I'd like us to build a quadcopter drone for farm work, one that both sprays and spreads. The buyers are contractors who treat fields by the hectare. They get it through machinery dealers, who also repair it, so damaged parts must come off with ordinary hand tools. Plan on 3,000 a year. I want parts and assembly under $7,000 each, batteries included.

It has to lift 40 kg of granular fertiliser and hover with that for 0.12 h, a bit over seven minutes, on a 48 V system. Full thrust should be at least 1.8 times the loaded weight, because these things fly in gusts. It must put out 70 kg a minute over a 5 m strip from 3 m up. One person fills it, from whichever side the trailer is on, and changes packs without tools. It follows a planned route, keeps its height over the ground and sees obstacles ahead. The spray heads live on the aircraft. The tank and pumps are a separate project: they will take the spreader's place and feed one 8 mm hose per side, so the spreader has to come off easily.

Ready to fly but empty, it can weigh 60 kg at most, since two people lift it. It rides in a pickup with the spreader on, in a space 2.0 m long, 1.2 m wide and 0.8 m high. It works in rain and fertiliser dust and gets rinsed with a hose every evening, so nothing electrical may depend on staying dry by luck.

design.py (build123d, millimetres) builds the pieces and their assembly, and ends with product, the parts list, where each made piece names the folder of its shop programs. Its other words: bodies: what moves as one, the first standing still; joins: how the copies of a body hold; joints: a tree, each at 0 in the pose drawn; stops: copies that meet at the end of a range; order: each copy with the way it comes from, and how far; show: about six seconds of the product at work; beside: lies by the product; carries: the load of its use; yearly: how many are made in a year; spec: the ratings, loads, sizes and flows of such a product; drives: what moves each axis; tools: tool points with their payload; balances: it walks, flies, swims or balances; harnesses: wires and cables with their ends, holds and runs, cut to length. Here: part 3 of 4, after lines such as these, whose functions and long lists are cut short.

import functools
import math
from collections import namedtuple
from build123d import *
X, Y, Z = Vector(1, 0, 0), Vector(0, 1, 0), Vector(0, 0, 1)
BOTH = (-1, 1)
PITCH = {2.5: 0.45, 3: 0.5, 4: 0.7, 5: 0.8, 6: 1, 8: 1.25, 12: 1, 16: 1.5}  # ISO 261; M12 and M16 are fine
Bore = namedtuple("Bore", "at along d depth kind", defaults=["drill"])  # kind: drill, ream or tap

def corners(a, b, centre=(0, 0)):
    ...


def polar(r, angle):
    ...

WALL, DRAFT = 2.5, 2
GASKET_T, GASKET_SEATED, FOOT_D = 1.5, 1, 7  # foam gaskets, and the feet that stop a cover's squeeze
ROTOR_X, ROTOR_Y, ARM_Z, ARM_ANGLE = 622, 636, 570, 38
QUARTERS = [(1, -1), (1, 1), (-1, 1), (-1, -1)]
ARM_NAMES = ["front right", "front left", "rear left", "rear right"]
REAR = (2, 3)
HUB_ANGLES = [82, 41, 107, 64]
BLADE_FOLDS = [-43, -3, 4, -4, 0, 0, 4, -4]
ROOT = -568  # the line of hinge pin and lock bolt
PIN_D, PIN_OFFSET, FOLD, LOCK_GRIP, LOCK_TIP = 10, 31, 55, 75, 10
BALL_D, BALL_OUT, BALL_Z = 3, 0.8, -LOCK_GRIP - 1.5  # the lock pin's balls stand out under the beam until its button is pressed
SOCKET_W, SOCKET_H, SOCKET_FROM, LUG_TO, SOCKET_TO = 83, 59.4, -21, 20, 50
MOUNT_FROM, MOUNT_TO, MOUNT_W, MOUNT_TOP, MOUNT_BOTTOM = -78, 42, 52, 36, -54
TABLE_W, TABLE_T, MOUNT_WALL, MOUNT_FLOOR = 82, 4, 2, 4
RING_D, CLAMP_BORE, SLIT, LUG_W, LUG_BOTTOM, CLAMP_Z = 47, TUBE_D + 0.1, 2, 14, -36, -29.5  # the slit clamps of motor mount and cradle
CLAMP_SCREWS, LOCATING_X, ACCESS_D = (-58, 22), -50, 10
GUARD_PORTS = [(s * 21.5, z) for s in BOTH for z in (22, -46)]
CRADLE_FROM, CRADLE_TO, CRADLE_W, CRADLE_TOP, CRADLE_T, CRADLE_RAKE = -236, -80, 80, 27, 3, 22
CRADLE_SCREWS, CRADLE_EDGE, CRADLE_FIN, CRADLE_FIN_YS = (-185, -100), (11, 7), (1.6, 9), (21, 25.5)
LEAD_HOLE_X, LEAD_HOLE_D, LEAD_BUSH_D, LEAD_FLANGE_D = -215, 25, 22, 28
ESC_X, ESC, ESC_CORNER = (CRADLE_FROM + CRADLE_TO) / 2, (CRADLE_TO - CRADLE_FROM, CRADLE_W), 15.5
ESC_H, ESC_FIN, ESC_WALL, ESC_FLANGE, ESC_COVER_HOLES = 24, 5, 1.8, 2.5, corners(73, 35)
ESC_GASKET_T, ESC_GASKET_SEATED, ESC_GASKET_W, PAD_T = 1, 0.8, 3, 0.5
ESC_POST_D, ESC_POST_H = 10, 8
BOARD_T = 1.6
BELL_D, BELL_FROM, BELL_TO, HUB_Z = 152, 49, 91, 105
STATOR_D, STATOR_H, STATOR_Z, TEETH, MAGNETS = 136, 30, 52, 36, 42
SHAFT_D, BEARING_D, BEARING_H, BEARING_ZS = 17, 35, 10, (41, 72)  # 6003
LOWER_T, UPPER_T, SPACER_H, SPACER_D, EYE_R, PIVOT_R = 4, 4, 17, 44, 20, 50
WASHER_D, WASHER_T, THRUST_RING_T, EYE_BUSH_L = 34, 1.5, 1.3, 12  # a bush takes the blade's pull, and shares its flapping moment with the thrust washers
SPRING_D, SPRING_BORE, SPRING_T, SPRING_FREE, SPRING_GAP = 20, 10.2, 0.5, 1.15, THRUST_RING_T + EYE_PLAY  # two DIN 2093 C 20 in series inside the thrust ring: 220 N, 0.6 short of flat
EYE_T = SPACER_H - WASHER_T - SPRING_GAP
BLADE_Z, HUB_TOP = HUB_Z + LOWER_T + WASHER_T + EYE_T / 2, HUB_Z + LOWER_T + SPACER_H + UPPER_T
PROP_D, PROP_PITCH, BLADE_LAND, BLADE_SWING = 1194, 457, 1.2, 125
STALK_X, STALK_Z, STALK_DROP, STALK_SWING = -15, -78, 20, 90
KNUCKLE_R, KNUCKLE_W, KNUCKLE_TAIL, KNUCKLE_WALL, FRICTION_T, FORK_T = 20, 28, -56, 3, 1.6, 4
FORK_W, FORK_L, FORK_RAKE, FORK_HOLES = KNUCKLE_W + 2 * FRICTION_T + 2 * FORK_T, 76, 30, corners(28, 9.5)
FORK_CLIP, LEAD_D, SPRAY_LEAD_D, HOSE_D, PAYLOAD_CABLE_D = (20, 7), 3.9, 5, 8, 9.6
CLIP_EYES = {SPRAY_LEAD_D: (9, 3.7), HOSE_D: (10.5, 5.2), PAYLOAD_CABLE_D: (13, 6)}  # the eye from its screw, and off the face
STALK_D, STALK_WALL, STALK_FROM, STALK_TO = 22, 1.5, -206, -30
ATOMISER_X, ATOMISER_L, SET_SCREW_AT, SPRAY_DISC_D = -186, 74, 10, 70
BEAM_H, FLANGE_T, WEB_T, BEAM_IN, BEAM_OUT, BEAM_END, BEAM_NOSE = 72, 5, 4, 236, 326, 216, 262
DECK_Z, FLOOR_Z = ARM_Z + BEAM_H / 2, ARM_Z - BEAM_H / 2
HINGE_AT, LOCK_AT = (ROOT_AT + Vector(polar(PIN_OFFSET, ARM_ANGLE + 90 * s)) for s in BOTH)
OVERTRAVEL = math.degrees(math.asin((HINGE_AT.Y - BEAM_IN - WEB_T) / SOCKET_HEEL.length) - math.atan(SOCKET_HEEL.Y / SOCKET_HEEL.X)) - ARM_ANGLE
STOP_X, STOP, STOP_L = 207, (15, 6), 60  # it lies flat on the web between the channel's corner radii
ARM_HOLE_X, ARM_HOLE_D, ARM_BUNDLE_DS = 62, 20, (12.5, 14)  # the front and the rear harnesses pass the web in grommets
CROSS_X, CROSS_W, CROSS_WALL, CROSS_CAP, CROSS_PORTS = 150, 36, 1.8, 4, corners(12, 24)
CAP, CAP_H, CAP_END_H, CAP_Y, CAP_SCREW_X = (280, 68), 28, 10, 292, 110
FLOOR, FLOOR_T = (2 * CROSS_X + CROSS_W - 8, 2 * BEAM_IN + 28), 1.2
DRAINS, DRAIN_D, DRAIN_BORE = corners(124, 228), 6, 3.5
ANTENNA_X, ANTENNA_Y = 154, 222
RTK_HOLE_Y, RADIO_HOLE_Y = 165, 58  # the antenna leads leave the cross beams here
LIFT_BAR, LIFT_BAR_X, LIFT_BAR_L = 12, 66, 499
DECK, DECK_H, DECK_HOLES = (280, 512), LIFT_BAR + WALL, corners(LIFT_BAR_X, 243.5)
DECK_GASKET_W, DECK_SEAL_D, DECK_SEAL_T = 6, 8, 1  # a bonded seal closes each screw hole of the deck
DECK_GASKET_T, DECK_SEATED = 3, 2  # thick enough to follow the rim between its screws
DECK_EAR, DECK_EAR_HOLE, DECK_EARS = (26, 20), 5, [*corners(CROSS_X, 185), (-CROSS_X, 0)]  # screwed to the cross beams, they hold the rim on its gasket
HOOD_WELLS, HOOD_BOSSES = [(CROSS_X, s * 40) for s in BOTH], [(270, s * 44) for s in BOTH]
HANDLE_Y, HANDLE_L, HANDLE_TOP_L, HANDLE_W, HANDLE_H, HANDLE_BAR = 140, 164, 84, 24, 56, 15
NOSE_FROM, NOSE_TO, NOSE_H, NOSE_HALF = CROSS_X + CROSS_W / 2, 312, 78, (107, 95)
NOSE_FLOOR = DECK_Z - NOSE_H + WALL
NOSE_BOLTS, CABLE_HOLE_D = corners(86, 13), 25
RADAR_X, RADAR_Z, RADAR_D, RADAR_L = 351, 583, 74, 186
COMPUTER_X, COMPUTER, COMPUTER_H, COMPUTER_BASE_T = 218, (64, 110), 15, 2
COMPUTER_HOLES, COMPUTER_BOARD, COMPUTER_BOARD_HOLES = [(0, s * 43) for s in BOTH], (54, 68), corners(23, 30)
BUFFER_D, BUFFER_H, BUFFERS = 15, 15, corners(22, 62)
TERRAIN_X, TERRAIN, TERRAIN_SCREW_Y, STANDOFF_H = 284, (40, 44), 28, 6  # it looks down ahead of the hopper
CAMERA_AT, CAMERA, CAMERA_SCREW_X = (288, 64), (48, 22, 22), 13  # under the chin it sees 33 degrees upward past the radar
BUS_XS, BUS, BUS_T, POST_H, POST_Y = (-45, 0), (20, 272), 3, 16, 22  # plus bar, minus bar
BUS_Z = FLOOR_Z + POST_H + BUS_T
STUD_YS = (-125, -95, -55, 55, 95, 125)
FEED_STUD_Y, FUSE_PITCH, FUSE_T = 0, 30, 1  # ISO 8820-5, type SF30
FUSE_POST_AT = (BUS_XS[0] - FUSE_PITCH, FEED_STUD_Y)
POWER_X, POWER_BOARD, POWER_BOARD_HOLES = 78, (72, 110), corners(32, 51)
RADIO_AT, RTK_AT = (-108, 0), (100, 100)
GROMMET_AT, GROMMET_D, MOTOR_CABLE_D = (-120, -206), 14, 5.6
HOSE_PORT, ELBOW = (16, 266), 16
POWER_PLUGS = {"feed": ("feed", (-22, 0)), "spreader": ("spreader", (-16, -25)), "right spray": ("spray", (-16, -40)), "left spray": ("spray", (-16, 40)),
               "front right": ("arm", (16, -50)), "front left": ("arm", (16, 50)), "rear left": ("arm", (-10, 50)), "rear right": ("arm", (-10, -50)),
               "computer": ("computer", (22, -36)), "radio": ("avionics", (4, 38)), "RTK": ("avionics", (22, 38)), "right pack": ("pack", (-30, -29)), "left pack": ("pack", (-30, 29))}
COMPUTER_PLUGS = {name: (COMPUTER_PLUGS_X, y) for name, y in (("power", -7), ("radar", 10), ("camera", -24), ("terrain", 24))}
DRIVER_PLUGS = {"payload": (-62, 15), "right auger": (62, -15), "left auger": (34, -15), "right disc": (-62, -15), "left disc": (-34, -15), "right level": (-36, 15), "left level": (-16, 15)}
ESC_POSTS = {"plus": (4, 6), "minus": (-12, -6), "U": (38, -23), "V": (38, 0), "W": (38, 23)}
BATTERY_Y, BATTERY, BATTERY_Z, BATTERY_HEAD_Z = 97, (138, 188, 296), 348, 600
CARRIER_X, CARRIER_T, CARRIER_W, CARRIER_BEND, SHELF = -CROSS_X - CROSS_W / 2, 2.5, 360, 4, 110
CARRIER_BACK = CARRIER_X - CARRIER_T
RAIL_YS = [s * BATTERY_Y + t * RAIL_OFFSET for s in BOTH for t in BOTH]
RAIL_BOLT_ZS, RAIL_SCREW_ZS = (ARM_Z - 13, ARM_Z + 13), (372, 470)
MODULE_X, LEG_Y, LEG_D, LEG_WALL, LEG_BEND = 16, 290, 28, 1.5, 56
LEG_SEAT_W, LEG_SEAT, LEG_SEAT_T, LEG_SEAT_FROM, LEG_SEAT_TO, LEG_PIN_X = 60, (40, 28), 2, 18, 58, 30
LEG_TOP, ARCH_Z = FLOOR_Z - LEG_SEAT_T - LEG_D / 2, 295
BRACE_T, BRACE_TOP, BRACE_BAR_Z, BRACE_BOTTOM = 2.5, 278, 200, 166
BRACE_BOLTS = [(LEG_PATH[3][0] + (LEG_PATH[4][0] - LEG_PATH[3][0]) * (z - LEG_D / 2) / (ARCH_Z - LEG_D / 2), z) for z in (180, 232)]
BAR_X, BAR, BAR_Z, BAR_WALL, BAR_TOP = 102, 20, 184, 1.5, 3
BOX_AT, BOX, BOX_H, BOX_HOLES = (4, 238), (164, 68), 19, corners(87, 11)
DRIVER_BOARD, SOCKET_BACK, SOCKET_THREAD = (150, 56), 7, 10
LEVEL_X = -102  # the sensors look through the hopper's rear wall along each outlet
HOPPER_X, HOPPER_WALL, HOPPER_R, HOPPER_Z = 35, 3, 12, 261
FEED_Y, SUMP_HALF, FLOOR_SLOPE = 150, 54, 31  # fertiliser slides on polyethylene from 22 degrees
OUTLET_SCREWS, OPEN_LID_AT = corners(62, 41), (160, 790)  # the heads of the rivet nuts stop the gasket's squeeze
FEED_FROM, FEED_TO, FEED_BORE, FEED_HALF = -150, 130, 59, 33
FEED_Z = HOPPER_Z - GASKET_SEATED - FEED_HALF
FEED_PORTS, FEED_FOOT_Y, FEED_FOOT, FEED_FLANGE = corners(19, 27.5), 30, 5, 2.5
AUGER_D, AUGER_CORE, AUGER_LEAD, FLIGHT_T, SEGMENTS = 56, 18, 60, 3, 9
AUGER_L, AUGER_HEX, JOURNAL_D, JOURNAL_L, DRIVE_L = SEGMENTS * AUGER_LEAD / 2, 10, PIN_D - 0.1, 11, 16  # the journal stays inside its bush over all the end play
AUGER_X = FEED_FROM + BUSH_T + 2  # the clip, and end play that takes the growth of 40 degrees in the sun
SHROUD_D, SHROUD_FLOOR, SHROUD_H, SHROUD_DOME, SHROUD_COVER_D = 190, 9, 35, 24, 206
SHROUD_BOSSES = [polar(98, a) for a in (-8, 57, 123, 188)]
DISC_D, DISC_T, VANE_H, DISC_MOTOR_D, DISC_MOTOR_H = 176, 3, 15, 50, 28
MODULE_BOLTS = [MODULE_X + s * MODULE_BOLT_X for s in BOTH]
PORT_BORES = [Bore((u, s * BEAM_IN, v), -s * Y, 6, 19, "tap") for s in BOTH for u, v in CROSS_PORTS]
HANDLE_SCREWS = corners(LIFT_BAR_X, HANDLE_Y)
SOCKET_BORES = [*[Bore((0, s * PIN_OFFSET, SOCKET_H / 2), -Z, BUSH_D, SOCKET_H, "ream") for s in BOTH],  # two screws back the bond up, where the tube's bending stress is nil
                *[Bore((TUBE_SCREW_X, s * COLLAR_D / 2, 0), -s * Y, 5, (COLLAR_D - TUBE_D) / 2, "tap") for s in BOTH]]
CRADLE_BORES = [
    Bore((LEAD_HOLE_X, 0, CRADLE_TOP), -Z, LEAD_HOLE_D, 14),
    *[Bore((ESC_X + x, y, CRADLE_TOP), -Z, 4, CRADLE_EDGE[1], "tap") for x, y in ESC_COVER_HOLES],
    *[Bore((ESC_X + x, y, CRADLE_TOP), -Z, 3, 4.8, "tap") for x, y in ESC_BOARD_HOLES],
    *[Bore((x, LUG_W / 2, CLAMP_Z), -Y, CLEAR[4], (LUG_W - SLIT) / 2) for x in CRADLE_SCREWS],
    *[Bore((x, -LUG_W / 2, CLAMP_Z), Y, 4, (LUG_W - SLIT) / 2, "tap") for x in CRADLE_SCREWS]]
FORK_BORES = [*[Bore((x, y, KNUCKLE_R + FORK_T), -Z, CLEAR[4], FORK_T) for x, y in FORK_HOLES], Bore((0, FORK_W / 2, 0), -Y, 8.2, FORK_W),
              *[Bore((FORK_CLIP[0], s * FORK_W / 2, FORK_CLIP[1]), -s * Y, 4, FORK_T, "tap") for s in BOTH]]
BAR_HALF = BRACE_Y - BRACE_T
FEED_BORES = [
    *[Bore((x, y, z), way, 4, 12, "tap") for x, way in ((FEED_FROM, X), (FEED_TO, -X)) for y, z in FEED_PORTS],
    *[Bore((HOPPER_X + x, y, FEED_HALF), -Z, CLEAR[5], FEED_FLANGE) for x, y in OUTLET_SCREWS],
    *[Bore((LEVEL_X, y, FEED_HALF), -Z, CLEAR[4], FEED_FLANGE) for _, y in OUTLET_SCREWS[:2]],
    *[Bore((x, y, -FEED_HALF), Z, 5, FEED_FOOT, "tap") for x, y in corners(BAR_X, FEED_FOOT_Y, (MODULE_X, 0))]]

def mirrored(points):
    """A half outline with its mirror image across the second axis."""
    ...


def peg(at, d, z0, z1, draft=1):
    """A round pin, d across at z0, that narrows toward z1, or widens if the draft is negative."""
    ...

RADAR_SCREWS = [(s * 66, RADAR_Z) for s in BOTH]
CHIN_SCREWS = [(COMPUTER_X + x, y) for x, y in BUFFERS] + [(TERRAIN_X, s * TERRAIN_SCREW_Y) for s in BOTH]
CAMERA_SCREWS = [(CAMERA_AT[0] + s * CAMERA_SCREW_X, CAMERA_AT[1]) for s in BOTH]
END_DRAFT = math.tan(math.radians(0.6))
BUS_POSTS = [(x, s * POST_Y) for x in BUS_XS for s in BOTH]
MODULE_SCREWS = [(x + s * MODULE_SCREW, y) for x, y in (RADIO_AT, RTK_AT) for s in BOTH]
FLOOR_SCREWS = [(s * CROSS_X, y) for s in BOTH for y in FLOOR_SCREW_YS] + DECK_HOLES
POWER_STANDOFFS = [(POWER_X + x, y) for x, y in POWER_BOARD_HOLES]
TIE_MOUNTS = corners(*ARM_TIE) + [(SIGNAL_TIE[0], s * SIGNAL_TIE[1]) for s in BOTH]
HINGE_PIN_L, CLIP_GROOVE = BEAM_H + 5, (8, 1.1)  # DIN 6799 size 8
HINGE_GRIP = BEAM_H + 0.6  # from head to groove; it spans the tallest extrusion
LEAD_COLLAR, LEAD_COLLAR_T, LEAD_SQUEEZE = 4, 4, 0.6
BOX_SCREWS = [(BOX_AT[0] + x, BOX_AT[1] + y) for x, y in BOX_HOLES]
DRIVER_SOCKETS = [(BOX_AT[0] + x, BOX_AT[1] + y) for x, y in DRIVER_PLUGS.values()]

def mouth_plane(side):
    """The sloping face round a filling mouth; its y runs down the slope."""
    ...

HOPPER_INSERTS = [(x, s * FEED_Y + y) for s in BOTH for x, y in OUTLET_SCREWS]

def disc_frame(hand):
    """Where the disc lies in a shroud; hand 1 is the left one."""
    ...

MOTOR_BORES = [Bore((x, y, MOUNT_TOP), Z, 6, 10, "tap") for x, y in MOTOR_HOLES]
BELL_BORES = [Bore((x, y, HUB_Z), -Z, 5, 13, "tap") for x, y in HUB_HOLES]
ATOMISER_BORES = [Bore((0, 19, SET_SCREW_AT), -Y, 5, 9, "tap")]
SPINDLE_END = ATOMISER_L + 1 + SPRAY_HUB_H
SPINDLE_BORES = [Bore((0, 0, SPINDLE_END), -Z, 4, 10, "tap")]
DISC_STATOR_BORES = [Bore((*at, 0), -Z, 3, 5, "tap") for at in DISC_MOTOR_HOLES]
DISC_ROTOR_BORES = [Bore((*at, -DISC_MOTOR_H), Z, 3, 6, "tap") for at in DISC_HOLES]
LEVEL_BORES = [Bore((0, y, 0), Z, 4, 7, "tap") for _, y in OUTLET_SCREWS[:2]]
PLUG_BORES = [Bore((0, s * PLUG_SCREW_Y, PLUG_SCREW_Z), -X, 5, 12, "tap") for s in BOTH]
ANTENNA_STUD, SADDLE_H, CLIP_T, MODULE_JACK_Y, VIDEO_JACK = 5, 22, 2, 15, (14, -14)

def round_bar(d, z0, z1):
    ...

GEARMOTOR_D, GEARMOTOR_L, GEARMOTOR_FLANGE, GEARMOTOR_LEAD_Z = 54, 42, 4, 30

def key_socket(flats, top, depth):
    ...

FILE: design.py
def shoulder_screw(grip):  # ISO 7379, shoulder 10, M8; z = 0 under the head
    with BuildPart() as screw:
        add([round_bar(16, 0, 7), round_bar(PIN_D - 0.04, -grip, 0), round_bar(8, -grip - 13, -grip)])
        chamfer(screw.edges().group_by(Axis.Z)[0] + screw.edges().group_by(Axis.Z)[-1], 0.7)
        key_socket(5, 7, 4.2)
    return screw.part


@functools.cache
def lock_nut(d, sizes=None):  # ISO 7040, unless sizes are given
    flats, body, height = sizes or {5: (8, 4.7, 6.2), 8: (13, 6.8, 9.2)}[d]
    with BuildPart() as nut:
        with BuildSketch():
            RegularPolygon(flats / 2, 6, major_radius=False)
        extrude(amount=body)
        add(peg((0, 0), 0.94 * flats, body, height, 20))
        Hole(d / 2)
    return nut.part


# Where the copies lie


def seat(at, out=Z, x_dir=None):
    """A place whose z points out of the face that a screw or nut bears on."""
    return Location(Plane(at, x_dir=x_dir, z_dir=out))


def on(frames, *places):
    return [frame * at for frame in frames for at in places]


def tapped(bores, d, lift):
    """Places of the screws that go into a piece's holes of size d, their heads lift off its face."""
    return [seat(Vector(b.at) - b.along * lift, -b.along) for b in bores if b.kind == "tap" and b.d == d]


HEADINGS = [math.degrees(math.atan2(sy * polar(1, ARM_ANGLE)[1], sx * polar(1, ARM_ANGLE)[0])) for sx, sy in QUARTERS]
HANDS = [sx * sy for sx, sy in QUARTERS]  # 1: the rotor turns anticlockwise, and the hinge lies on the arm's right
ARMS = [Pos(sx * ROTOR_X, sy * ROTOR_Y, ARM_Z) * Rot(Z=heading) for (sx, sy), heading in zip(QUARTERS, HEADINGS)]
HUBS = [Pos(arm.position) * Rot(Z=angle) for arm, angle in zip(ARMS, HUB_ANGLES)]
PIVOTS = on(HUBS, *[Rot(Z=turn) * Pos(PIVOT_R, 0, BLADE_Z) for turn in (0, 180)])
BLADES = [pivot * Rot(Z=fold) for pivot, fold in zip(PIVOTS, BLADE_FOLDS)]
HINGES, LOCKS = ([Pos(sx * p.X, sy * p.Y, DECK_Z) for sx, sy in QUARTERS] for p in (HINGE_AT, LOCK_AT))
BALLS = on(LOCKS, *[seat((0, s * (PIN_D / 2 + BALL_OUT - BALL_D / 2), BALL_Z), s * Y) for s in BOTH])
STALKS = [ARMS[k] * Pos(STALK_X, 0, STALK_Z) for k in REAR]
ATOMISERS = on(STALKS, seat((ATOMISER_X, 0, -STALK_DROP), -X, Z))
BEAMS = [Pos(0, 0, ARM_Z) * Rot(X=turn) for turn in (180, 0)]
FRONT_BEAM, REAR_BEAM, DECK_AT = Pos(CROSS_X, 0, ARM_Z), Rot(Z=180) * Pos(CROSS_X, 0, ARM_Z), Pos(0, 0, DECK_Z)
PACKS = [Pos(CARRIER_BACK, s * BATTERY_Y) for s in BOTH]
RAIL_SEATS = [seat((CARRIER_X, y, z), X, -Z) for y in RAIL_YS for z in RAIL_SCREW_ZS]
COMPUTER_AT = Pos(COMPUTER_X, 0, NOSE_FLOOR + BUFFER_H) * Rot(Z=180)
UNDER_FLOOR, UNDER_NOSE = FLOOR_Z - FLOOR_T, DECK_Z - NOSE_H
NOSE_SEATS = [seat((NOSE_FROM + WALL + END_DRAFT * (DECK_Z - ARM_Z - z + 7), y, ARM_Z + z), X, Y) for y, z in NOSE_BOLTS]
CHIN_SEATS = [seat((x, y, UNDER_NOSE), -Z) for x, y in CHIN_SCREWS]
COUPLINGS = [seat((HOSE_PORT[0], -s * HOSE_PORT[1], FLOOR_Z + FLANGE_T), Z, -X) for s in BOTH]
LEG_HALVES = [Pos(MODULE_X, s * LEG_Y) * Rot(Z=turn) for s in BOTH for turn in (0, 180)]
BRACES = [seat((MODULE_X, s * BAR_HALF, 0), s * Y, -s * X) for s in BOTH]
BARS = [Pos(MODULE_X + s * BAR_X, 0, BAR_Z) for s in BOTH]
FEEDERS = [Pos(0, s * FEED_Y, FEED_Z) for s in BOTH]
AUGERS, GEARMOTORS, SHROUDS = (on(FEEDERS, seat((x, 0, 0), s * X, s * Y)) for x, s in ((AUGER_X, 1), (FEED_TO, 1), (FEED_FROM, -1)))
THROWERS = [shroud * disc_frame(hand) for shroud, hand in zip(SHROUDS, BOTH)]
DISC_MOTORS = on(THROWERS, Pos(0, 0, SHROUD_H + SHROUD_DOME - WALL))
PANEL_SOCKETS = on(BRACES[:1], *[seat((*at, BRACE_T), -Z) for at in DRIVER_SOCKETS])
POSTS = on(ARMS, *[Pos(ESC_X + x, y, CRADLE_TOP + PAD_T + BOARD_T) for x, y in ESC_POSTS.values()])
TERMINALS = [(x, y) for x in BUS_XS for y in (*STUD_YS, FEED_STUD_Y)]
STANDOFFS = [Pos(x, y, UNDER_FLOOR) for x, y in POWER_STANDOFFS] + on([COMPUTER_AT], *[Pos(*at) for at in COMPUTER_BOARD_HOLES])
PLACES = {
    # Platform
    "Side beam": BEAMS,
    "Front beam": [FRONT_BEAM],
    "Rear beam": [REAR_BEAM],
    "Beam bolt": on([FRONT_BEAM, REAR_BEAM], *tapped(PORT_BORES, 6, WEB_T)),
    "Fold stop": on(BEAMS, *[Pos(s * STOP_X, BEAM_IN + WEB_T + STOP[1] / 2) for s in BOTH]),
    "Fold stop screw": on(BEAMS, *[seat((s * STOP_X, BEAM_IN, 0), -Y) for s in BOTH]),
    "Beam post": on(BEAMS, *[Pos(x, LEG_Y) for x in MODULE_BOLTS]),
    "Side panel": on(BEAMS, seat((0, BEAM_OUT, 0), Y, X)),
    "Panel screw": on(BEAMS, *[seat((x, BEAM_OUT + WALL, 0), Y) for x in MODULE_BOLTS]),
    "Beam cap": [Pos(0, s * CAP_Y, DECK_Z) for s in BOTH],
    "Cover screw": [Pos(x, y, DECK_Z + WALL) for x, y in corners(CAP_SCREW_X, CAP_Y) + HOOD_WELLS],
    "Deck cover": [DECK_AT],
    "Deck gasket": [DECK_AT],
    "Lift bar": [Pos(s * LIFT_BAR_X, 0, DECK_Z + LIFT_BAR / 2) for s in BOTH],
    "Deck seal": [Pos(x, y, DECK_Z + DECK_H) for x, y in DECK_HOLES + HANDLE_SCREWS],
    "Deck screw": [Pos(x, y, DECK_Z + DECK_H + DECK_SEAL_T) for x, y in DECK_HOLES],
    "Deck rim screw": [Pos(x, y, DECK_Z + DECK_SEATED + WALL) for x, y in DECK_EARS],
    "Hood": [DECK_AT],
    "Handle": [Pos(0, s * HANDLE_Y, DECK_Z + DECK_H) for s in BOTH],
    "Handle screw": [seat((x, y, DECK_Z), -Z) for x, y in HANDLE_SCREWS],
    "Nose shell": [DECK_AT],
    "Hood screw": [seat((x, y, DECK_Z - WALL), -Z) for x, y in HOOD_BOSSES],
    "Nose bolt": [seat((NOSE_FROM - CROSS_WALL, y, ARM_Z + z), -X) for y, z in NOSE_BOLTS],
    "Nose washer": NOSE_SEATS,
    "Nose nut": on(NOSE_SEATS, Pos(0, 0, 1)),
    "Bay floor": [Pos(0, 0, UNDER_FLOOR)],
    "Floor screw": [seat((x, y, UNDER_FLOOR), -Z) for x, y in FLOOR_SCREWS],
    # Supply
    "Battery carrier": [Pos()],
    "Battery rail": [Pos(CARRIER_BACK, y) for y in RAIL_YS],
    "Rail screw": RAIL_SEATS[1:],
    "Payload clip": RAIL_SEATS[:1],
    "Payload clip screw": on(RAIL_SEATS[:1], Pos(0, 0, CLIP_T)),
    "Carrier bolt": [seat((CARRIER_X + CROSS_WALL, y, z), X) for y in RAIL_YS for z in RAIL_BOLT_ZS],
    "Battery socket": PACKS,
    "Socket screw": on(PACKS, *tapped(PLUG_BORES, 5, CARRIER_T)),
    "Battery": PACKS,
    "Busbar": [Pos(x, 0, BUS_Z - BUS_T) for x in BUS_XS],
    "Insulator": [Pos(x, y, FLOOR_Z) for x, y in BUS_POSTS],
    "Insulator screw": [seat((x, y, z), out) for z, out in ((UNDER_FLOOR, -Z), (BUS_Z, Z)) for x, y in BUS_POSTS],
    "Terminal screw": [Pos(x, y, BUS_Z + FUSE_T * ((x, y) == (BUS_XS[0], FEED_STUD_Y))) for x, y in TERMINALS],
    "Feed fuse": [Pos(BUS_XS[0] - FUSE_PITCH / 2, FEED_STUD_Y, BUS_Z)],
    "Fuse post": [Pos(*FUSE_POST_AT, FLOOR_Z)],
    "Fuse screw": [seat((*FUSE_POST_AT, UNDER_FLOOR), -Z), Pos(*FUSE_POST_AT, BUS_Z + FUSE_T)],
    "Terminal nut": [seat((x, y, BUS_Z - BUS_T), -Z) for x, y in TERMINALS],
    "Power board": [Pos(POWER_X, 0, UNDER_FLOOR + STANDOFF_H)],
    "Standoff": STANDOFFS,
    "Board screw": on(STANDOFFS, Pos(0, 0, STANDOFF_H + BOARD_T)),
    "Tie saddle": [Pos(x, y, FLOOR_Z) for x, y in TIE_MOUNTS],
    "Grommet": [Pos(*GROMMET_AT, FLOOR_Z)],
    "Drain valve": [Pos(x, y, FLOOR_Z) for x, y in DRAINS],
    "Beam grommet": [seat((s * (CROSS_X - CROSS_W / 2), y, ARM_Z), -s * X) for s, y in ((1, 0), (1, RTK_HOLE_Y), (-1, RADIO_HOLE_Y), (-1, -RADIO_HOLE_Y))],
    "Front arm grommet": on(BEAMS, seat((ARM_HOLE_X, BEAM_IN, 0), -Y)),
    "Rear arm grommet": on(BEAMS, seat((-ARM_HOLE_X, BEAM_IN, 0), -Y)),
    # Avionics
    "Radio": [Pos(*RADIO_AT, FLOOR_Z)],
    "RTK receiver": [Pos(*RTK_AT, FLOOR_Z)],
    "Bay screw": [seat((x, y, UNDER_FLOOR), -Z) for x, y in MODULE_SCREWS + TIE_MOUNTS],
    "RTK antenna": [Pos(ANTENNA_X, s * ANTENNA_Y, DECK_Z) for s in BOTH],
    "Radio antenna": [Pos(-ANTENNA_X, s * ANTENNA_Y, DECK_Z) for s in BOTH],
    "Radar": [Pos(RADAR_X, 0, RADAR_Z)],
    "Radar screw": [seat((NOSE_TO - WALL - END_DRAFT * (DECK_Z - z + 3), y, z), -X) for y, z in RADAR_SCREWS],
    "Camera": [Pos(*CAMERA_AT, UNDER_NOSE)],
    "Camera screw": [Pos(x, y, NOSE_FLOOR) for x, y in CAMERA_SCREWS],
    "Terrain radar": [Pos(TERRAIN_X, 0, NOSE_FLOOR)],
    "Rubber mount": [Pos(COMPUTER_X + x, y, NOSE_FLOOR) for x, y in BUFFERS],
    "Chin washer": CHIN_SEATS,
    "Chin screw": on(CHIN_SEATS, Pos(0, 0, 1)),
    "Computer base": [COMPUTER_AT],
    "Cover nut": [frame * seat((*at, 0), -Z) for frame, places in ((COMPUTER_AT, COMPUTER_HOLES), (BRACES[0], BOX_SCREWS)) for at in places],
    "Flight board": [COMPUTER_AT * Pos(0, 0, STANDOFF_H)],
    "Computer case": [COMPUTER_AT * Pos(0, 0, COMPUTER_BASE_T)],
    "Computer screw": on([COMPUTER_AT], *[Pos(*at, COMPUTER_BASE_T) for at in BUFFERS], *[Pos(*at, COMPUTER_BASE_T + 2) for at in COMPUTER_HOLES]),
    # Arms
    "Hinge pin": HINGES,
    "Hinge clip": on(HINGES, Pos(0, 0, -HINGE_GRIP - CLIP_GROOVE[1])),
    "Lock bolt": LOCKS,
    "Lock ball": BALLS,
    "Lock bush": on(LOCKS, Pos(0, 0, -FLANGE_T), seat((0, 0, FLANGE_T - BEAM_H), -Z)),
    "Arm socket": on(ARMS, Pos(ROOT, 0)),
    "Hinge bush": on(ARMS, *[seat((ROOT, t * PIN_OFFSET, s * SOCKET_H / 2), s * Z) for s in BOTH for t in BOTH]),
    "Arm tube": ARMS,
    "Tube screw": on(on(ARMS, Pos(ROOT, 0)), *tapped(SOCKET_BORES, 5, 0)),
    "Controller cradle": ARMS,
    "Cradle screw": on(ARMS, *[seat((x, LUG_W / 2, CLAMP_Z), Y) for x in CRADLE_SCREWS]),
    "Lead bushing": on(ARMS, Pos(LEAD_HOLE_X, 0, CRADLE_TOP)),
    "Thermal pad": on(ARMS, Pos(ESC_X, 0, CRADLE_TOP)),
    "Controller board": on(ARMS, Pos(ESC_X, 0, CRADLE_TOP + PAD_T)),
    "Controller screw": on(ARMS, *tapped(CRADLE_BORES, 3, PAD_T + BOARD_T)),
    "Terminal post": POSTS,
    "Post screw": on(POSTS, Pos(0, 0, ESC_POST_H)),
    "Controller gasket": on(ARMS, Pos(ESC_X, 0, CRADLE_TOP)),

    "Lead collar": on(ARMS, seat((CRADLE_TO - LEAD_COLLAR_T, 0, CRADLE_TOP + ESC_GASKET_SEATED), X, Y)),
    "Controller cover": on(ARMS, Pos(ESC_X, 0, CRADLE_TOP + ESC_GASKET_SEATED)),
    "Controller cover screw": on(ARMS, *[Pos(ESC_X + x, y, CRADLE_TOP + ESC_GASKET_SEATED + ESC_FLANGE) for x, y in ESC_COVER_HOLES]),
    "Motor mount": ARMS,
    "Clamp screw": on(ARMS, *[seat((x, LUG_W / 2, CLAMP_Z), Y) for x in CLAMP_SCREWS]),
    "Locating bolt": on(ARMS, seat((LOCATING_X, MOUNT_W / 2, 0), Y)),
    "Locating nut": on(ARMS, seat((LOCATING_X, -MOUNT_W / 2, 0), -Y)),
    "End guard": on(ARMS, seat((MOUNT_TO, 0, 0), X, Y)),
    "Guard screw": on(ARMS, *[seat((MOUNT_TO + WALL, y, z), X) for y, z in GUARD_PORTS]),
    "Motor stator": ARMS,
    "Motor winding": ARMS,
    "Motor bearing": on(ARMS, *[Pos(0, 0, z) for z in BEARING_ZS]),
    "Motor rotor": HUBS,
    "Motor screw": on(ARMS, *tapped(MOTOR_BORES, 6, TABLE_T)),
    # Propellers
    "Lower hub plate": on(HUBS, Pos(0, 0, HUB_Z)),
    "Hub spacer": on(HUBS, Pos(0, 0, HUB_Z + LOWER_T)),
    "Upper hub plate": on(HUBS, Pos(0, 0, HUB_Z + LOWER_T + SPACER_H)),
    "Hub screw": on(HUBS, *tapped(BELL_BORES, 5, LOWER_T + SPACER_H + UPPER_T)),
    "Blade CCW": [at for k, at in enumerate(BLADES) if HANDS[k // 2] > 0],
    "Blade CW": [at for k, at in enumerate(BLADES) if HANDS[k // 2] < 0],
    "Blade bush": on(BLADES, Pos(0, 0, -EYE_BUSH_L / 2)),
    "Pivot washer": on(PIVOTS, seat((0, 0, -EYE_T / 2), -Z)),
    "Thrust ring": on(PIVOTS, Pos(0, 0, EYE_T / 2)),
    "Disc spring": on(PIVOTS, Pos(0, 0, EYE_T / 2), seat((0, 0, EYE_T / 2 + SPRING_GAP), -Z)),
    "Pivot bolt": on(PIVOTS, Pos(0, 0, HUB_TOP - BLADE_Z)),
    "Pivot nut washer": on(PIVOTS, seat((0, 0, HUB_Z - BLADE_Z), -Z)),
    "Pivot nut": on(PIVOTS, seat((0, 0, HUB_Z - BLADE_Z - 1.6), -Z)),
    # Spray stalks
    "Stalk fork": STALKS,
    "Cable clip": on(STALKS, seat(FORK_BORES[-1].at, Y, X)),
    "Hose clip": on(STALKS, seat(FORK_BORES[-2].at, -Y, -X)),
    "Clip screw": on(STALKS, *tapped(FORK_BORES, 4, CLIP_T)),
    "Fork screw": on(STALKS, *[seat((x, y, KNUCKLE_R), -Z) for x, y in FORK_HOLES]),
    "Stalk knuckle": on(STALKS, Rot(X=90)),
    "Friction washer": on(STALKS, *[seat((0, s * KNUCKLE_W / 2, 0), s * Y) for s in BOTH]),
    "Stalk bolt": on(STALKS, seat((0, FORK_W / 2, 0), Y)),
    "Stalk nut": on(STALKS, seat((0, -FORK_W / 2, 0), -Y)),
    "Stalk tube": on(STALKS, Pos(0, 0, -STALK_DROP)),
    "Atomiser motor": ATOMISERS,
    "Atomiser spindle": ATOMISERS,
    "Atomiser set screw": on(ATOMISERS, *tapped(ATOMISER_BORES, 5, 0)),
    "Spray disc": on(ATOMISERS, seat((0, 0, SPINDLE_END), -Z, X)),
    "Spray disc screw": on(ATOMISERS, *tapped(SPINDLE_BORES, 4, 0)),
    "Hose coupling": COUPLINGS,
    "Coupling nut": on(COUPLINGS, seat((0, 0, -FLANGE_T), -Z)),
    # Granule module
    "Leg half": LEG_HALVES,
    "Leg joiner": [Pos(MODULE_X, s * LEG_Y, z) for s in BOTH for z in (LEG_TOP, ARCH_Z)],
    "Joiner screw": [seat((x, s * LEG_Y, ARCH_Z - LEG_D / 2), -Z) for s in BOTH for x in MODULE_BOLTS],
    "Leg saddle": on(LEG_HALVES, Pos(0, 0, LEG_TOP)),
    "Leg pin": on(LEG_HALVES, seat((LEG_PIN_X, LEG_SEAT[0] / 2, LEG_TOP), Y, X)),
    "Module bolt": [Pos(x, s * LEG_Y, DECK_Z) for s in BOTH for x in MODULE_BOLTS],
    "Leg brace": BRACES,
    "Brace bolt": on(BRACES, *[Pos(*at, BRACE_T + LEG_D) for at in mirrored(BRACE_BOLTS)]),
    "Brace nut": on(BRACES, *[seat((*at, 0), -Z) for at in mirrored(BRACE_BOLTS)]),
    "Cross bar": BARS,
    "Cross bar screw": on(BRACES, *[Pos(s * BAR_X, BAR_Z, BRACE_T) for s in BOTH]),
    "Hopper": [Pos(HOPPER_X, 0)],
    "Hopper lid": [Pos(HOPPER_X, 0) * Location(mouth_plane(1)), seat((*OPEN_LID_AT, WALL), -Z, X)],
    "Hopper insert": [seat((HOPPER_X + x, y, HOPPER_Z), -Z) for x, y in HOPPER_INSERTS],
    "Outlet gasket": on(FEEDERS, Pos(HOPPER_X, 0, FEED_HALF)),
    "Feeder housing": FEEDERS,
    "Outlet screw": [seat((HOPPER_X + x, y, FEED_Z + FEED_HALF - FEED_FLANGE), -Z) for x, y in HOPPER_INSERTS],
    "Feeder screw": on(FEEDERS, *tapped(FEED_BORES, 5, BAR_TOP)),
    "Auger": on(AUGERS, *[Pos(0, 0, k * AUGER_LEAD / 2) * Rot(Z=180 * k) for k in range(SEGMENTS)]),
    "Auger shaft": AUGERS,
    "Auger clip": on(AUGERS, Pos(0, 0, -1)),
    "Gearmotor": GEARMOTORS,
    "Gearmotor shaft": GEARMOTORS,
    "Gearmotor screw": on(GEARMOTORS, *[Pos(*at, GEARMOTOR_FLANGE) for at in FEED_PORTS]),
    "Right disc shroud": SHROUDS[:1],
    "Left disc shroud": SHROUDS[1:],
    "Auger bush": on(SHROUDS, seat((0, 0, 0), -Z)),
    "Shroud screw": on(SHROUDS, *[Pos(*at, WALL) for at in FEED_PORTS]),
    "Shroud cover": on(THROWERS, Pos(0, 0, SHROUD_H)),
    "Shroud cover screw": on(THROWERS, *[Pos(*at, SHROUD_H + WALL) for at in SHROUD_BOSSES]),
    "Disc motor": DISC_MOTORS,
    "Disc motor bell": DISC_MOTORS,
    "Disc motor screw": on(DISC_MOTORS, *tapped(DISC_STATOR_BORES, 3, WALL)),
    "Spreading disc": on(DISC_MOTORS, seat((0, 0, -DISC_MOTOR_H), -Z, X)),
    "Disc screw": on(DISC_MOTORS, *tapped(DISC_ROTOR_BORES, 3, DISC_T)),
    "Spreader board": [BRACES[0] * Pos(*BOX_AT, BRACE_T + SOCKET_BACK)],
    "Payload socket": PANEL_SOCKETS[:1],
    "Motor socket": PANEL_SOCKETS[1:-2],
    "Sensor socket": PANEL_SOCKETS[-2:],
    "Power socket nut": on(PANEL_SOCKETS[:-2], Pos(0, 0, BRACE_T)),
    "Sensor socket nut": on(PANEL_SOCKETS[-2:], Pos(0, 0, BRACE_T)),
    "Driver gasket": [BRACES[0] * Pos(*BOX_AT, BRACE_T)],
    "Driver cover": [BRACES[0] * Pos(*BOX_AT, BRACE_T + GASKET_SEATED)],
    "Driver cover screw": on(BRACES[:1], *[Pos(*at, BRACE_T + GASKET_SEATED + WALL) for at in BOX_SCREWS]),
    "Level sensor": on(FEEDERS, Pos(LEVEL_X, 0, FEED_HALF)),
    "Level sensor screw": on(on(FEEDERS, Pos(LEVEL_X, 0, FEED_HALF)), *tapped(LEVEL_BORES, 4, FEED_FLANGE)),
}


def placed(name, piece):
    return [at * piece for at in PLACES[name]]


# Pieces, bodies, joints and the order of assembly

ALLOY, SHEET = "aluminium 6061-T6", "aluminium 5052-H32"
ANODISED, BLACK, RED, GREY, BLADE_GREY = "#26272b anodised", "#1c1c1f plastic", "#d8303a plastic", "#85888f plastic", "#555a6b plastic"
MOTOR = "brushless outrunner motor 13630 (stator 136 x 30), 78 KV, 48 V 4.5 kW, 15.6 N m, sensorless, coated windings, two 6003 bearings"
ATOMISER = "sealed brushless atomiser motor with driver, 48 V 75 W, 16000 rpm"
GEARMOTOR = "sealed brushless gear motor with driver, Hall encoder and lip seal, 48 V 125 W, 600 rpm, 1.5 N m"
DISC_MOTOR = "sealed brushless outrunner motor 4314 with driver and Hall encoder, 48 V 145 W, 4000 rpm"
LOCK_PIN = f"ball lock pin {PIN_D} x {LOCK_GRIP}, self-locking, push button, stainless, 43 kN double shear"
ANTENNA_THREAD = [{"male": True, "d": 12, "pitch": PITCH[12], "from": [0, 0, 0], "to": [0, 0, -ANTENNA_STUD]}]
SIDES, POLES = ("right", "left"), ("plus", "minus")
UNLOCKED = LOCK_GRIP + LOCK_TIP + 2


def threads(bores):
    return [{"male": False, "d": b.d, "pitch": PITCH[b.d], "from": list(b.at), "to": list(Vector(b.at) + b.along * b.depth)} for b in bores if b.kind == "tap"]


def made(folder, material, finish, bores=()):
    return {"folder": folder, "material": material, "finish": finish, "threads": threads(bores)}


def unit(name, material, finish, grams, bores=(), **more):
    return {"bought": name, "material": material, "finish": finish, "grams": grams, "threads": threads(bores), **more}


def standard(name):
    return {"bought": name, "material": "stainless steel 304", "finish": "stainless steel"}


def patched(name):  # every machine screw that has no lock nut; anaerobic compounds would crack the ASA covers
    return standard(f"{name} with nylon patch")


def large_washer(d):
    return unit(f"large washer ISO7093 M{d}, {3 * d} x 1, stainless", "stainless steel 304", "stainless steel", 1)


def shoulder(grip):
    thread = {"male": True, "d": 8, "pitch": PITCH[8], "from": [0, 0, -grip], "to": [0, 0, -grip - 13]}
    return unit(f"shoulder screw 10 x {grip}, M8, ISO 7379, 12.9, black zinc flake", "alloy steel 12.9", "blackened steel", round(15 + 0.62 * grip), threads=[thread])


def panel_nut(d):
    return unit(f"hex lock nut M{d}x{PITCH[d]}, {d + 3} across flats, 2.5 high", "stainless steel 304", "stainless steel", 2, [Bore((0, 0, 0), Z, d, 2.5, "tap")])


def sealed_socket(name, d):
    thread = {"male": True, "d": d, "pitch": PITCH[d], "from": [0, 0, 0], "to": [0, 0, SOCKET_THREAD]}
    return unit(f"circular connector {name}, rear mount, board pins, IP67", "brass, nickel plated", "nickel", d - 4, threads=[thread])


def rubber_grommet(bore, hole, panel):
    return unit(f"rubber grommet {bore} mm for a {hole} mm hole, {panel} mm panel", "rubber EPDM", "black rubber", 2)


BUSH = unit("flanged plain bush 10 x 12 x 10, flange 18, plastic", "filled pa6 with solid lubricant", "dark grey plastic", 0.7)


def every(*names):
    return [f"{name}-{n + 1}" for name in names for n in range(len(PLACES[name]))]


def share(k, parts, *names):
    """The copies that belong to the k-th of so many like sub-assemblies."""
    return [copy for name in names for n in [len(PLACES[name]) // parts] for copy in every(name)[k * n:(k + 1) * n]]


def blade_copy(n):
    return f"Blade {'CCW' if HANDS[n // 2] > 0 else 'CW'}-{n // 4 * 2 + n % 2 + 1}"


def blade_name(n):
    return f"{ARM_NAMES[n // 2]} blade {n % 2 + 1}"


def spot(frame, *point):
    return list((frame * Pos(*point)).position)


def way(frame, direction):
    return list((frame * Pos(direction)).position - frame.position)


def put(copies, direction=None, travel=30):
    copies = [copies] if isinstance(copies, str) else copies
    return {"put": copies, "from": list(direction), "travel": travel} if direction is not None else {"put": copies}


def drive_in(copies, travel=30):
    """Steps for screws, nuts and bushes, each along its own axis."""
    ways = {}
    for copy in copies:
        name, _, n = copy.rpartition("-")
        ways.setdefault((name, tuple(round(v, 6) + 0 for v in way(PLACES[name][int(n) - 1], Z))), []).append(copy)
    return [put(some, direction, travel) for (_, direction), some in ways.items()]


def group(name, *steps):
    return {"group": name, "steps": list(steps)}


def hinge(name, base, moves, frame, axis=Z, **more):
    return {"name": name, "type": "hinge", "on": base, "moves": moves, "at": list(frame.position), "axis": way(frame, axis), **more}


def parked(k):
    """The hub across its arm, and both blades folded back along it."""
    return {f"{ARM_NAMES[k]} rotor": (HEADINGS[k] + 90 - HUB_ANGLES[k]) % 360, **{blade_name(2 * k + n): angle - BLADE_FOLDS[2 * k + n] for n, angle in enumerate((90, -90))}}


def released(k):
    """The balls of a lock pin, with its button pressed."""
    return {f"{ARM_NAMES[k]} lock ball {n}": BALL_OUT + 0.2 for n in (1, 2)}


BODIES, JOINTS, STOPS, DRIVES = {"frame": ["Side beam-1"]}, [], [], []
for k, name in enumerate(ARM_NAMES):
    BODIES[f"{name} lock"] = share(k, 4, "Lock bolt")
    BODIES[f"{name} arm"] = share(k, 4, "Arm socket", "Hinge bush", "Arm tube", "Tube screw", "Controller cradle", "Cradle screw", "Lead bushing", "Thermal pad", "Controller board", "Controller screw",
                                  "Terminal post", "Post screw", "Controller gasket", "Lead collar",
                                  "Controller cover", "Controller cover screw", "Motor mount", "Clamp screw", "Locating bolt", "Locating nut", "End guard", "Guard screw", "Motor stator", "Motor winding", "Motor bearing", "Motor screw")
    BODIES[f"{name} rotor"] = share(k, 4, "Motor rotor", "Lower hub plate", "Hub spacer", "Upper hub plate", "Hub screw", "Pivot washer", "Thrust ring", "Disc spring", "Pivot bolt", "Pivot nut washer", "Pivot nut")
    JOINTS += [{"name": f"{name} lock", "type": "slide", "on": "frame", "moves": f"{name} lock", "at": list(LOCKS[k].position), "axis": list(Z), "range": [0, UNLOCKED], "comes_out": True, "holds_by": "hand", "after": parked(k) | released(k)},
               hinge(f"{name} fold", "frame", f"{name} arm", HINGES[k], -HANDS[k] * Z, range=[-OVERTRAVEL, FOLD], after={**released(k), f"{name} lock": UNLOCKED, **parked(k)}),
               hinge(f"{name} rotor", f"{name} arm", f"{name} rotor", HUBS[k] * Pos(0, 0, STATOR_Z))]
    for n, (ball, travel) in enumerate(released(k).items(), 2 * k):
        BODIES[ball] = [f"Lock ball-{n + 1}"]
        JOINTS.append(hinge(ball, f"{name} lock", ball, BALLS[n], -Z, type="slide", range=[0, travel], holds_by=[*BODIES[ball], f"Lock bolt-{k + 1}"]))
    side = (QUARTERS[k][1] + 1) // 2
    STOPS += [{"joint": f"{name} fold", "at": -OVERTRAVEL, "between": [f"Arm socket-{k + 1}", f"Side beam-{side + 1}"]},
              {"joint": f"{name} fold", "at": FOLD, "between": [f"Arm socket-{k + 1}", f"Fold stop-{2 * side + (QUARTERS[k][0] + 3) // 2}"]}]
    DRIVES.append({"joint": f"{name} rotor", "by": share(k, 4, "Motor stator", "Motor rotor"), "rated": 15.6, "peak": 28, "speed": 2750 * 6})
    for n in (2 * k, 2 * k + 1):
        ends = [s * BLADE_SWING - BLADE_FOLDS[n] for s in BOTH]
        BODIES[blade_name(n)] = [blade_copy(n), f"Blade bush-{n + 1}"]
        JOINTS.append(hinge(blade_name(n), f"{name} rotor", blade_name(n), PIVOTS[n], range=ends, holds_by=[f"Pivot washer-{n + 1}", blade_copy(n)]))
        STOPS += [{"joint": blade_name(n), "at": end, "between": [blade_copy(n), f"Hub spacer-{k + 1}"]} for end in ends]
for k, name in enumerate(SIDES[::-1]):
    arm = f"{ARM_NAMES[REAR[k]]} arm"
    BODIES[arm] += share(k, 2, "Stalk fork", "Fork screw", "Cable clip", "Hose clip", "Clip screw", "Friction washer", "Stalk bolt", "Stalk nut")
    BODIES[f"{name} stalk"] = share(k, 2, "Stalk knuckle", "Stalk tube", "Atomiser motor", "Atomiser set screw")
    BODIES[f"{name} atomiser"] = share(k, 2, "Atomiser spindle", "Spray disc", "Spray disc screw")
    JOINTS += [hinge(f"{name} stalk", arm, f"{name} stalk", STALKS[k], -Y, range=[0, STALK_SWING], holds_by=[f"Friction washer-{2 * k + 1}", f"Stalk knuckle-{k + 1}"]),
               hinge(f"{name} atomiser", f"{name} stalk", f"{name} atomiser", ATOMISERS[k] * Pos(0, 0, ATOMISER_L))]
    STOPS += [{"joint": f"{name} stalk", "at": end, "between": share(k, 2, "Stalk knuckle", "Stalk fork")} for end in (0, STALK_SWING)]
    DRIVES.append({"joint": f"{name} atomiser", "by": share(k, 2, "Atomiser motor", "Atomiser spindle"), "rated": 0.035, "peak": 0.1, "speed": 16000 * 6})
for k, name in enumerate(SIDES):
    BODIES[f"{name} auger"] = share(k, 2, "Auger shaft", "Auger clip", "Auger", "Gearmotor shaft")
    BODIES[f"{name} spreading disc"] = share(k, 2, "Disc motor bell", "Spreading disc", "Disc screw")
    JOINTS += [hinge(f"{name} auger", "frame", f"{name} auger", GEARMOTORS[k]), hinge(f"{name} spreading disc", "frame", f"{name} spreading disc", DISC_MOTORS[k])]
    DRIVES += [{"joint": f"{name} auger", "by": share(k, 2, "Gearmotor", "Gearmotor shaft"), "rated": 1.5, "peak": 3, "speed": 600 * 6},
               {"joint": f"{name} spreading disc", "by": share(k, 2, "Disc motor", "Disc motor bell"), "rated": 0.28, "peak": 0.6, "speed": 4000 * 6}]

SHROUD_COPIES, SOCKET_COPIES = every("Right disc shroud", "Left disc shroud"), every("Payload socket", "Motor socket", "Sensor socket")
JOINS = [  # bushes, spring pins, clinch nuts and rivet nuts are drawn at the size of their holes, without oversize, knurl or bulge
    *[[copy, host, "press"] for k, host in enumerate(("Bay floor-1", "Computer base-1")) for copy in share(k, 2, "Standoff")],
    *[[nut, "Leg brace-1" if k >= len(COMPUTER_HOLES) else "Computer base-1", "press"] for k, nut in enumerate(every("Cover nut"))],
    *[[*share(k, 4, "Lead bushing", "Controller cradle"), "glue"] for k in range(4)],  # the silicone that seals the leads
    *[["Bay floor-1", beam, "glue"] for beam in every("Side beam", "Front beam", "Rear beam")],  # the silicone that seals the bay
    *[[valve, "Bay floor-1", "press"] for valve in every("Drain valve")],  # their rubber necks grip the holes
    *[[nut, f"Busbar-{k + 1}", "press"] for k in range(2) for nut in share(k, 2, "Terminal nut")],
    *[[bush, f"Side beam-{(sy + 3) // 2}", "press"] for k, (_, sy) in enumerate(QUARTERS) for bush in share(k, 4, "Lock bush")],
    *[[f"Blade bush-{n + 1}", blade_copy(n), "press"] for n in range(8)],
    *[[*share(k, 4, "Leg pin", name), "press"] for k in range(4) for name in ("Leg saddle", "Leg half")],
    *[[post, f"Controller board-{k + 1}", "solder"] for k in range(4) for post in share(k, 4, "Terminal post")],
    *[[copy, "Spreader board-1", "solder"] for copy in SOCKET_COPIES],
    *[[f"Auger bush-{k + 1}", shroud, "press"] for k, shroud in enumerate(SHROUD_COPIES)],
    *[[bush, f"Arm socket-{k + 1}", "press"] for k in range(4) for bush in share(k, 4, "Hinge bush")],
    *[[*share(k, 4, "Arm tube", name), how] for k in range(4) for name, how in (("Arm socket", "glue"), ("Motor mount", "clamp"), ("Controller cradle", "clamp"))],
    *[[*share(k, 2, *pair), how] for k in range(2) for *pair, how in (("Stalk tube", "Stalk knuckle", "glue"), ("Battery", "Battery socket", "snap"))],
    *[[copy, "Hopper-1", "crimp"] for copy in every("Hopper insert")],
    ["Hopper lid-1", "Hopper-1", "snap"],
]


def feeder_steps(k):
    def own(*names):
        return share(k, 2, *names)

    name = SIDES[k]
    return [
        group(f"{name} thrower", put(own("Shroud cover")), put(own("Disc motor", "Disc motor bell"), X), *drive_in(own("Disc motor screw")), put(own("Spreading disc"), X), *drive_in(own("Disc screw"))),
        group(f"{name} auger", put(own("Auger shaft")), put(own("Auger clip"), way(AUGERS[k], -X), 14), *[put(copy, X, AUGER_L + 20) for copy in own("Auger")]),
        group(f"{name} feeder", put(SHROUD_COPIES[k]), *drive_in(own("Auger bush")), put(own("Feeder housing"), X), *drive_in(own("Shroud screw", "Level sensor", "Level sensor screw")), put(f"@{name} auger", X, 310),
              put(own("Gearmotor", "Gearmotor shaft"), X), *drive_in(own("Gearmotor screw")), put(f"@{name} thrower", -X, 40), *drive_in(own("Shroud cover screw")))]


def leg_steps(k):
    def own(*names):
        return share(k, 2, *names)

    return group(f"{SIDES[k]} leg", put(own("Leg half")[0]), put(own("Leg joiner"), -X, 70), put(own("Leg half")[1], -X, 70), *drive_in(own("Joiner screw", "Leg saddle", "Leg pin"), 45),
                 put(own("Leg brace") if k else "@spreader driver", -BOTH[k] * Y, 70), *drive_in(own("Brace bolt", "Brace nut"), 45))


def arm_steps(k):
    def own(*names):
        return share(k, 4, *names)

    out, stalk = way(ARMS[k], X), []
    steps = [put(own("Arm socket")), *drive_in(own("Hinge bush")), put(own("Arm tube"), out, 80), *drive_in(own("Tube screw")),
             put(own("Controller cradle"), out, 290), *drive_in(own("Cradle screw")), put(own("Motor mount"), out, 130),
             put(own("Controller gasket", "Lead bushing", "Thermal pad"), Z), put(f"@{ARM_NAMES[k]} controller", Z), *drive_in(own("Controller screw")),
             put(f"@{ARM_NAMES[k]} motor", Z), *drive_in(own("Motor screw", "Post screw")), *drive_in(own("Locating bolt", "Clamp screw", "Locating nut"), 65),
             put(own("End guard"), out, 40), *drive_in(own("Guard screw"), 45)]
    if k in REAR:
        def part(*names):
            return share(REAR.index(k), 2, *names)

        stalk = [group(f"{ARM_NAMES[k]} stalk", put(part("Stalk tube")), put(part("Stalk knuckle"), out, 40), put(part("Atomiser motor", "Atomiser spindle"), way(ARMS[k], -X)),
                       *drive_in(part("Atomiser set screw")), put(part("Spray disc"), way(ARMS[k], -X)), *drive_in(part("Spray disc screw")))]
        steps += [put(part("Stalk fork"), -Z), *drive_in(part("Fork screw")), put(f"@{ARM_NAMES[k]} stalk", -Z, 50), put(part("Friction washer"), -Z, 50), *drive_in(part("Stalk bolt", "Stalk nut", "Cable clip", "Hose clip", "Clip screw"), 55)]
    return [*stalk, group(f"{ARM_NAMES[k]} controller", put(own("Controller board")), put(own("Terminal post"), Z)),
            group(f"{ARM_NAMES[k]} motor", put(own("Motor stator", "Motor winding", "Motor bearing", "Motor rotor")), put(own("Lead collar"), way(ARMS[k], -X), 12)), group(f"{ARM_NAMES[k]} arm", *steps)]


def propeller_steps(k):
    def own(*names):
        return share(k, 4, *names)

    blades = [group(blade_name(n), put(blade_copy(n)), put(f"Blade bush-{n + 1}", Z)) for n in (2 * k, 2 * k + 1)]
    return [*blades, group(f"{ARM_NAMES[k]} propeller", put(own("Lower hub plate")), put(own("Hub spacer", "Pivot washer"), Z), *[put(f"@{blade['group']}", Z) for blade in blades],
                           put(own("Thrust ring"), Z), *[put(own("Disc spring")[n::2], Z) for n in range(2)], put(own("Upper hub plate"), Z), *drive_in(own("Pivot bolt", "Pivot nut washer", "Pivot nut"), 45))]


ORDER = [
    # the granule module
    *feeder_steps(0), *feeder_steps(1),
    group("spreader board", put("Spreader board-1"), put(SOCKET_COPIES, Y)),
    group("spreader driver", put("Leg brace-1"), put(every("Cover nut")[2:], Y), put("@spreader board", -Y),
          *drive_in(every("Power socket nut", "Sensor socket nut", "Driver gasket", "Driver cover", "Driver cover screw"))),
    leg_steps(0), leg_steps(1),
    put("Hopper-1"), *drive_in(every("Hopper insert")), put(every("Outlet gasket"), -Z), *[put(f"@{name} feeder", -Z, 90) for name in SIDES], *drive_in(every("Outlet screw")),
    put(every("Cross bar"), -Z), *drive_in(every("Feeder screw")), *[put(f"@{name} leg", s * Y, 240) for name, s in zip(SIDES, BOTH)], *drive_in(every("Cross bar screw")),
    # the platform
    group("tail", put("Battery carrier-1"), put(every("Battery rail", "Battery socket"), -X), *drive_in(every("Rail screw", "Socket screw", "Payload clip", "Payload clip screw"))),
    group("flight computer", put("Computer base-1"), put(share(1, 2, "Standoff") + every("Cover nut")[:2], -Z), put("Flight board-1", Z), *drive_in(share(1, 2, "Board screw")), put("Computer case-1", Z), *drive_in(every("Computer screw")[4:])),
    group("nose", put("Nose shell-1"), put("Camera-1", -Z), *drive_in(every("Camera screw"), 90), put("Radar-1", X), *drive_in(every("Radar screw"), 14), put(every("Terrain radar", "Rubber mount"), Z, 90),
          *drive_in(every("Chin washer", "Chin screw"))),
    *[group(f"{pole} bar", put(share(k, 2, "Busbar")), *drive_in(share(k, 2, "Terminal nut"))) for k, pole in enumerate(POLES)],
    group("bay", put("Bay floor-1"), put(share(0, 2, "Standoff"), -Z), put(every("Insulator", "Fuse post", "Tie saddle", "Radio", "RTK receiver", "Grommet", "Drain valve"), Z),
          *drive_in(every("Bay screw") + share(0, 2, "Insulator screw", "Fuse screw")),
          *[put(f"@{pole} bar", Z) for pole in POLES], put(every("Power board", "Feed fuse"), Z), *drive_in(share(1, 2, "Insulator screw", "Fuse screw") + share(0, 2, "Board screw") + every("Terminal screw"))),
    group("platform", put("Side beam-1"), put(every("Front beam", "Rear beam"), Y), put("Side beam-2", Y), *drive_in(every("Beam bolt", "Lock bush", "Beam grommet", "Front arm grommet", "Rear arm grommet")),
          *[{"put": [copy], "path": [[0, 0, 20], [0, -80 * s, 0]]} for copy, s in zip(every("Hose coupling"), BOTH)], *drive_in(every("Coupling nut")),
          *[put(share(k, 2, "Beam post", "Fold stop"), s * Y, 90) for k, s in enumerate(BOTH)], *drive_in(every("Fold stop screw")),
          put("@tail", -X, 50), *drive_in(every("Carrier bolt"), 50), put("@nose", X), *drive_in(every("Nose bolt"), 55),
          *drive_in(every("Nose washer", "Nose nut"), 14), put("@flight computer", Z, 80), *drive_in(every("Computer screw")[:4]), put("@bay", -Z, 50), *drive_in(every("Floor screw", "RTK antenna", "Radio antenna"))),
    put("@platform", Z, 220), *drive_in(every("Module bolt"), 105),
    # the arms
    *[step for k in range(4) for step in (*arm_steps(k), put(f"@{ARM_NAMES[k]} arm", way(ARMS[k], X), 70))],
    *drive_in(every("Hinge pin"), 85), put(every("Hinge clip"), -X, 14), *[put(share(k, 4, "Lock bolt", "Lock ball"), Z, 90) for k in range(4)],
    put(every("Controller cover"), Z, 40), *drive_in(every("Controller cover screw"), 40),
    # covers, propellers and batteries
    group("deck", put("Deck cover-1"), put(share(1, 2, "Deck seal"), Z), put(every("Handle"), Z), put(every("Lift bar"), -Z), *drive_in(every("Handle screw"))),
    put("Deck gasket-1", Z, 90), put("@deck", Z, 90), put("Hood-1", Z, 90), put(every("Beam cap") + share(0, 2, "Deck seal"), Z),
    *drive_in(every("Deck screw", "Deck rim screw", "Cover screw", "Hood screw"), 100), *drive_in(every("Side panel", "Panel screw")),
    *[step for k in range(4) for step in (*propeller_steps(k), put(f"@{ARM_NAMES[k]} propeller", Z, 50))], *drive_in(every("Hub screw"), 40),
    *drive_in(["Hopper lid-1"], 9), put("Hopper lid-2", Z), put(every("Battery"), Z, 280),
]


def running(turns):
    """Where the drives stand after so many turns of the rotors."""
    return {**{f"{name} rotor": hand * turns * 360 + parked(k)[f"{name} rotor"] for k, (name, hand) in enumerate(zip(ARM_NAMES, HANDS))},
            **{f"{name} {drive}": ratio * turns * 360 for name, s in zip(SIDES, BOTH) for drive, ratio in (("auger", 0.5), ("spreading disc", s), ("atomiser", 1))}}


SHOW = [
    {"move": {**{blade_name(n): -fold for n, fold in enumerate(BLADE_FOLDS)}, **{f"{name} stalk": STALK_SWING for name in SIDES}}, "seconds": 1},
    {"move": running(4), "seconds": 3.5, "steady": True},
    {"move": {ball: travel for k in range(4) for ball, travel in released(k).items()}, "seconds": 0.2},
    {"move": {**{joint: at for k in range(4) for joint, at in parked(k).items() if "blade" in joint}, **{f"{name} stalk": 0 for name in SIDES}, **{f"{name} lock": UNLOCKED for name in ARM_NAMES}}, "seconds": 1},
    {"move": {f"{name} fold": FOLD for name in ARM_NAMES}, "seconds": 1},
]

# Wiring
#
# +48V           two packs in parallel, 130 A each in loaded hover and 370 A for the seconds of full thrust; each has its own switch, precharge and fuse,
#                and switching them off cuts every drive -> busbars -> four speed controllers, 65 A each and 185 A at the peak (arm harnesses)
#                -> sensorless rotor motors, 93 A rms a phase (phase leads); the controllers limit current and heat; no brakes or encoders
#                busbar -> 30 A fuse -> power board, 16 A
# +48V_SPREADER  power board, 15 A fuse -> payload cable, 11.4 A -> spreader board -> two auger motors, 2.6 A, and two disc motors, 3.05 A,
#                each with a slow 6.3 A fuse, speed command and Hall return
# +48V_SPRAY     power board, a 5 A fuse a side -> rear arm harnesses -> two atomisers, 1.55 A each
# +12V_FLIGHT    a converter of its own on the power board, 1 A -> flight computer; +12V backs it up through a diode
# +12V           converter on the power board, 3 A -> radio, RTK receiver, forward radar, camera and terrain radar, each behind a resettable fuse
# +5V            converter on the spreader board, 1 A -> two level sensors
#
# Rotor CAN      flight computer and the four controllers alone, 1 Mbit/s, ended in each arm; each controller has a PWM line as well
# Sensor CAN     radio, RTK receiver, radars and camera; the camera's video goes to the radio on a coax
# Payload CAN    all that is plugged or flexed in the wet, 250 kbit/s: the packs' gauges, the atomisers and the spreader
#
# JST housings lie only inside the gasketed bay, nose and controllers; the plugs in the open are sealed M12 and M8
# The terminal screws are drawn seated on busbars, fuse and posts, without the 1.5 mm of lug under each head

CORE_COLOURS = ("red", "black", "yellow", "green")


def plug_ref(name, plugs=POWER_PLUGS):
    return f"J{list(plugs).index(name) + 1}"


def socket(board_name, name):
    plugs = {"Power": POWER_PLUGS, "Flight": COMPUTER_PLUGS}[board_name]  # each voltage has a housing of its own; sleeves tell apart those of one voltage
    return {"board": f"{board_name} board-1", "ref": plug_ref(name, plugs), "keyed": f"label sleeve: {name}"}


def sealed_plug(name, by, leaves=None):
    k = list(DRIVER_PLUGS).index(name)
    return {"on": SOCKET_COPIES[k], "by": by, "at": spot(PANEL_SOCKETS[k], 0, 0, SOCKET_THREAD), "out": list(Y), "keyed": f"label sleeve: {name}", "fitted_in_place": "disc" in name} | ({"exit": list(leaves)} if leaves else {})


def post_lug(k, name, out):
    n = k * len(ESC_POSTS) + list(ESC_POSTS).index(name)
    return {"on": f"Post screw-{n + 1}", "by": "ring M5", "at": spot(POSTS[n], 0, 0, ESC_POST_H), "out": way(ARMS[k], out.normalized()), "row": list(Z)}


def lug(pole, y, out):
    at = (BUS_XS[POLES.index(pole)], y)
    return {"on": f"Terminal screw-{TERMINALS.index(at) + 1}", "by": "ring M6", "at": [*at, BUS_Z], "out": [*out, 0], "row": list(Z)}


def lead(copy, at, out, **more):
    return {"on": copy, "by": "lead", "at": list(at), "out": list(out), **more}


def cable(start, end, nets, amps, mm2=0.14, d=LEAD_D, kind="cable", pins=(1, 2, 3, 4)):
    cores = [[net, str(pin), str(pin), colour, amps if pin in pins[:2] else 0.05] for pin, net, colour in zip(pins, nets, CORE_COLOURS)]
    return {"kind": f"{len(nets)}x{mm2} {kind}", "d": d, "from": start, "to": end, "cores": cores}


def bus(rail, name):
    return rail, "GND", f"{name}_CANH", f"{name}_CANL"


def link(name, after, start, end, run, kind, holds=None):
    """A harness of one cable."""
    return {"name": name, "after": after, "ends": {"a": start, "b": end}, "holds": holds or {}, "runs": [["a", *run, "b"]], "cables": [kind]}


def battery_leads(k):
    s = BOTH[k]
    y, stud = s * BATTERY_Y, s * STUD_YS[3]
    return {"name": f"{SIDES[k]} battery leads", "after": "@bay",
            "ends": {"socket": lead(f"Battery socket-{k + 1}", (CARRIER_X, y, ARM_Z), X, row=list(Z), pitch=10), "plus": lug("plus", stud, (-0.8, 0.6 * s)), "minus": lug("minus", stud, (-0.9, 0.4 * s))},
            "holds": {"fork": {"at": [CARRIER_X + CROSS_W + 6, y, ARM_Z], "along": list(X)}},
            "runs": [["socket", 42, "fork"], ["fork", 85, "plus"], ["fork", 129, [BUS_XS[0], stud + 22 * s, BUS_Z + 14], "minus"]],
            "wires": [["+48V", "socket.1", "plus.1", "25 mm2 silicone red", 130], ["GND", "socket.2", "minus.1", "25 mm2 silicone black", 130]]}


def gauge_lead(k):
    s = BOTH[k]
    y = s * (BATTERY_Y - 8)
    return {"name": f"{SIDES[k]} battery data lead", "after": "@bay", "ends": {"a": lead(f"Battery socket-{k + 1}", (CARRIER_X, y, ARM_Z), X), "b": socket("Power", f"{SIDES[k]} pack")},
            "runs": [{"via": ["a", 260, [CARRIER_X + CROSS_W + 4, y, ARM_Z], [BUS_XS[0], s * 36, ARM_Z + 12], "b"], "cover": "twisted"}],
            "wires": [[net, f"a.{pin}", f"b.{pin}", f"AWG26 silicone {colour}", 0.05] for pin, (net, colour) in enumerate(zip(bus(None, "PAYLOAD")[2:], CORE_COLOURS[2:]), 1)]}


def stalk_holds(n, clip, d, s):
    """On one side of a stalk: a clip on the fork, and a tie on the tube."""
    (up, off), along = CLIP_EYES[d], way(STALKS[n], -X)
    return {"pivot": {"by": f"{clip}-{n + 1}", "at": spot(STALKS[n], FORK_CLIP[0], s * (FORK_W / 2 + off), FORK_CLIP[1] + up), "along": along},
            "stalk": {"tie": f"Stalk tube-{n + 1}", "at": spot(STALKS[n], KNUCKLE_TAIL - 54 + 10 * s, s * (STALK_D / 2 + d / 2 + 0.25), -STALK_DROP), "along": along}}
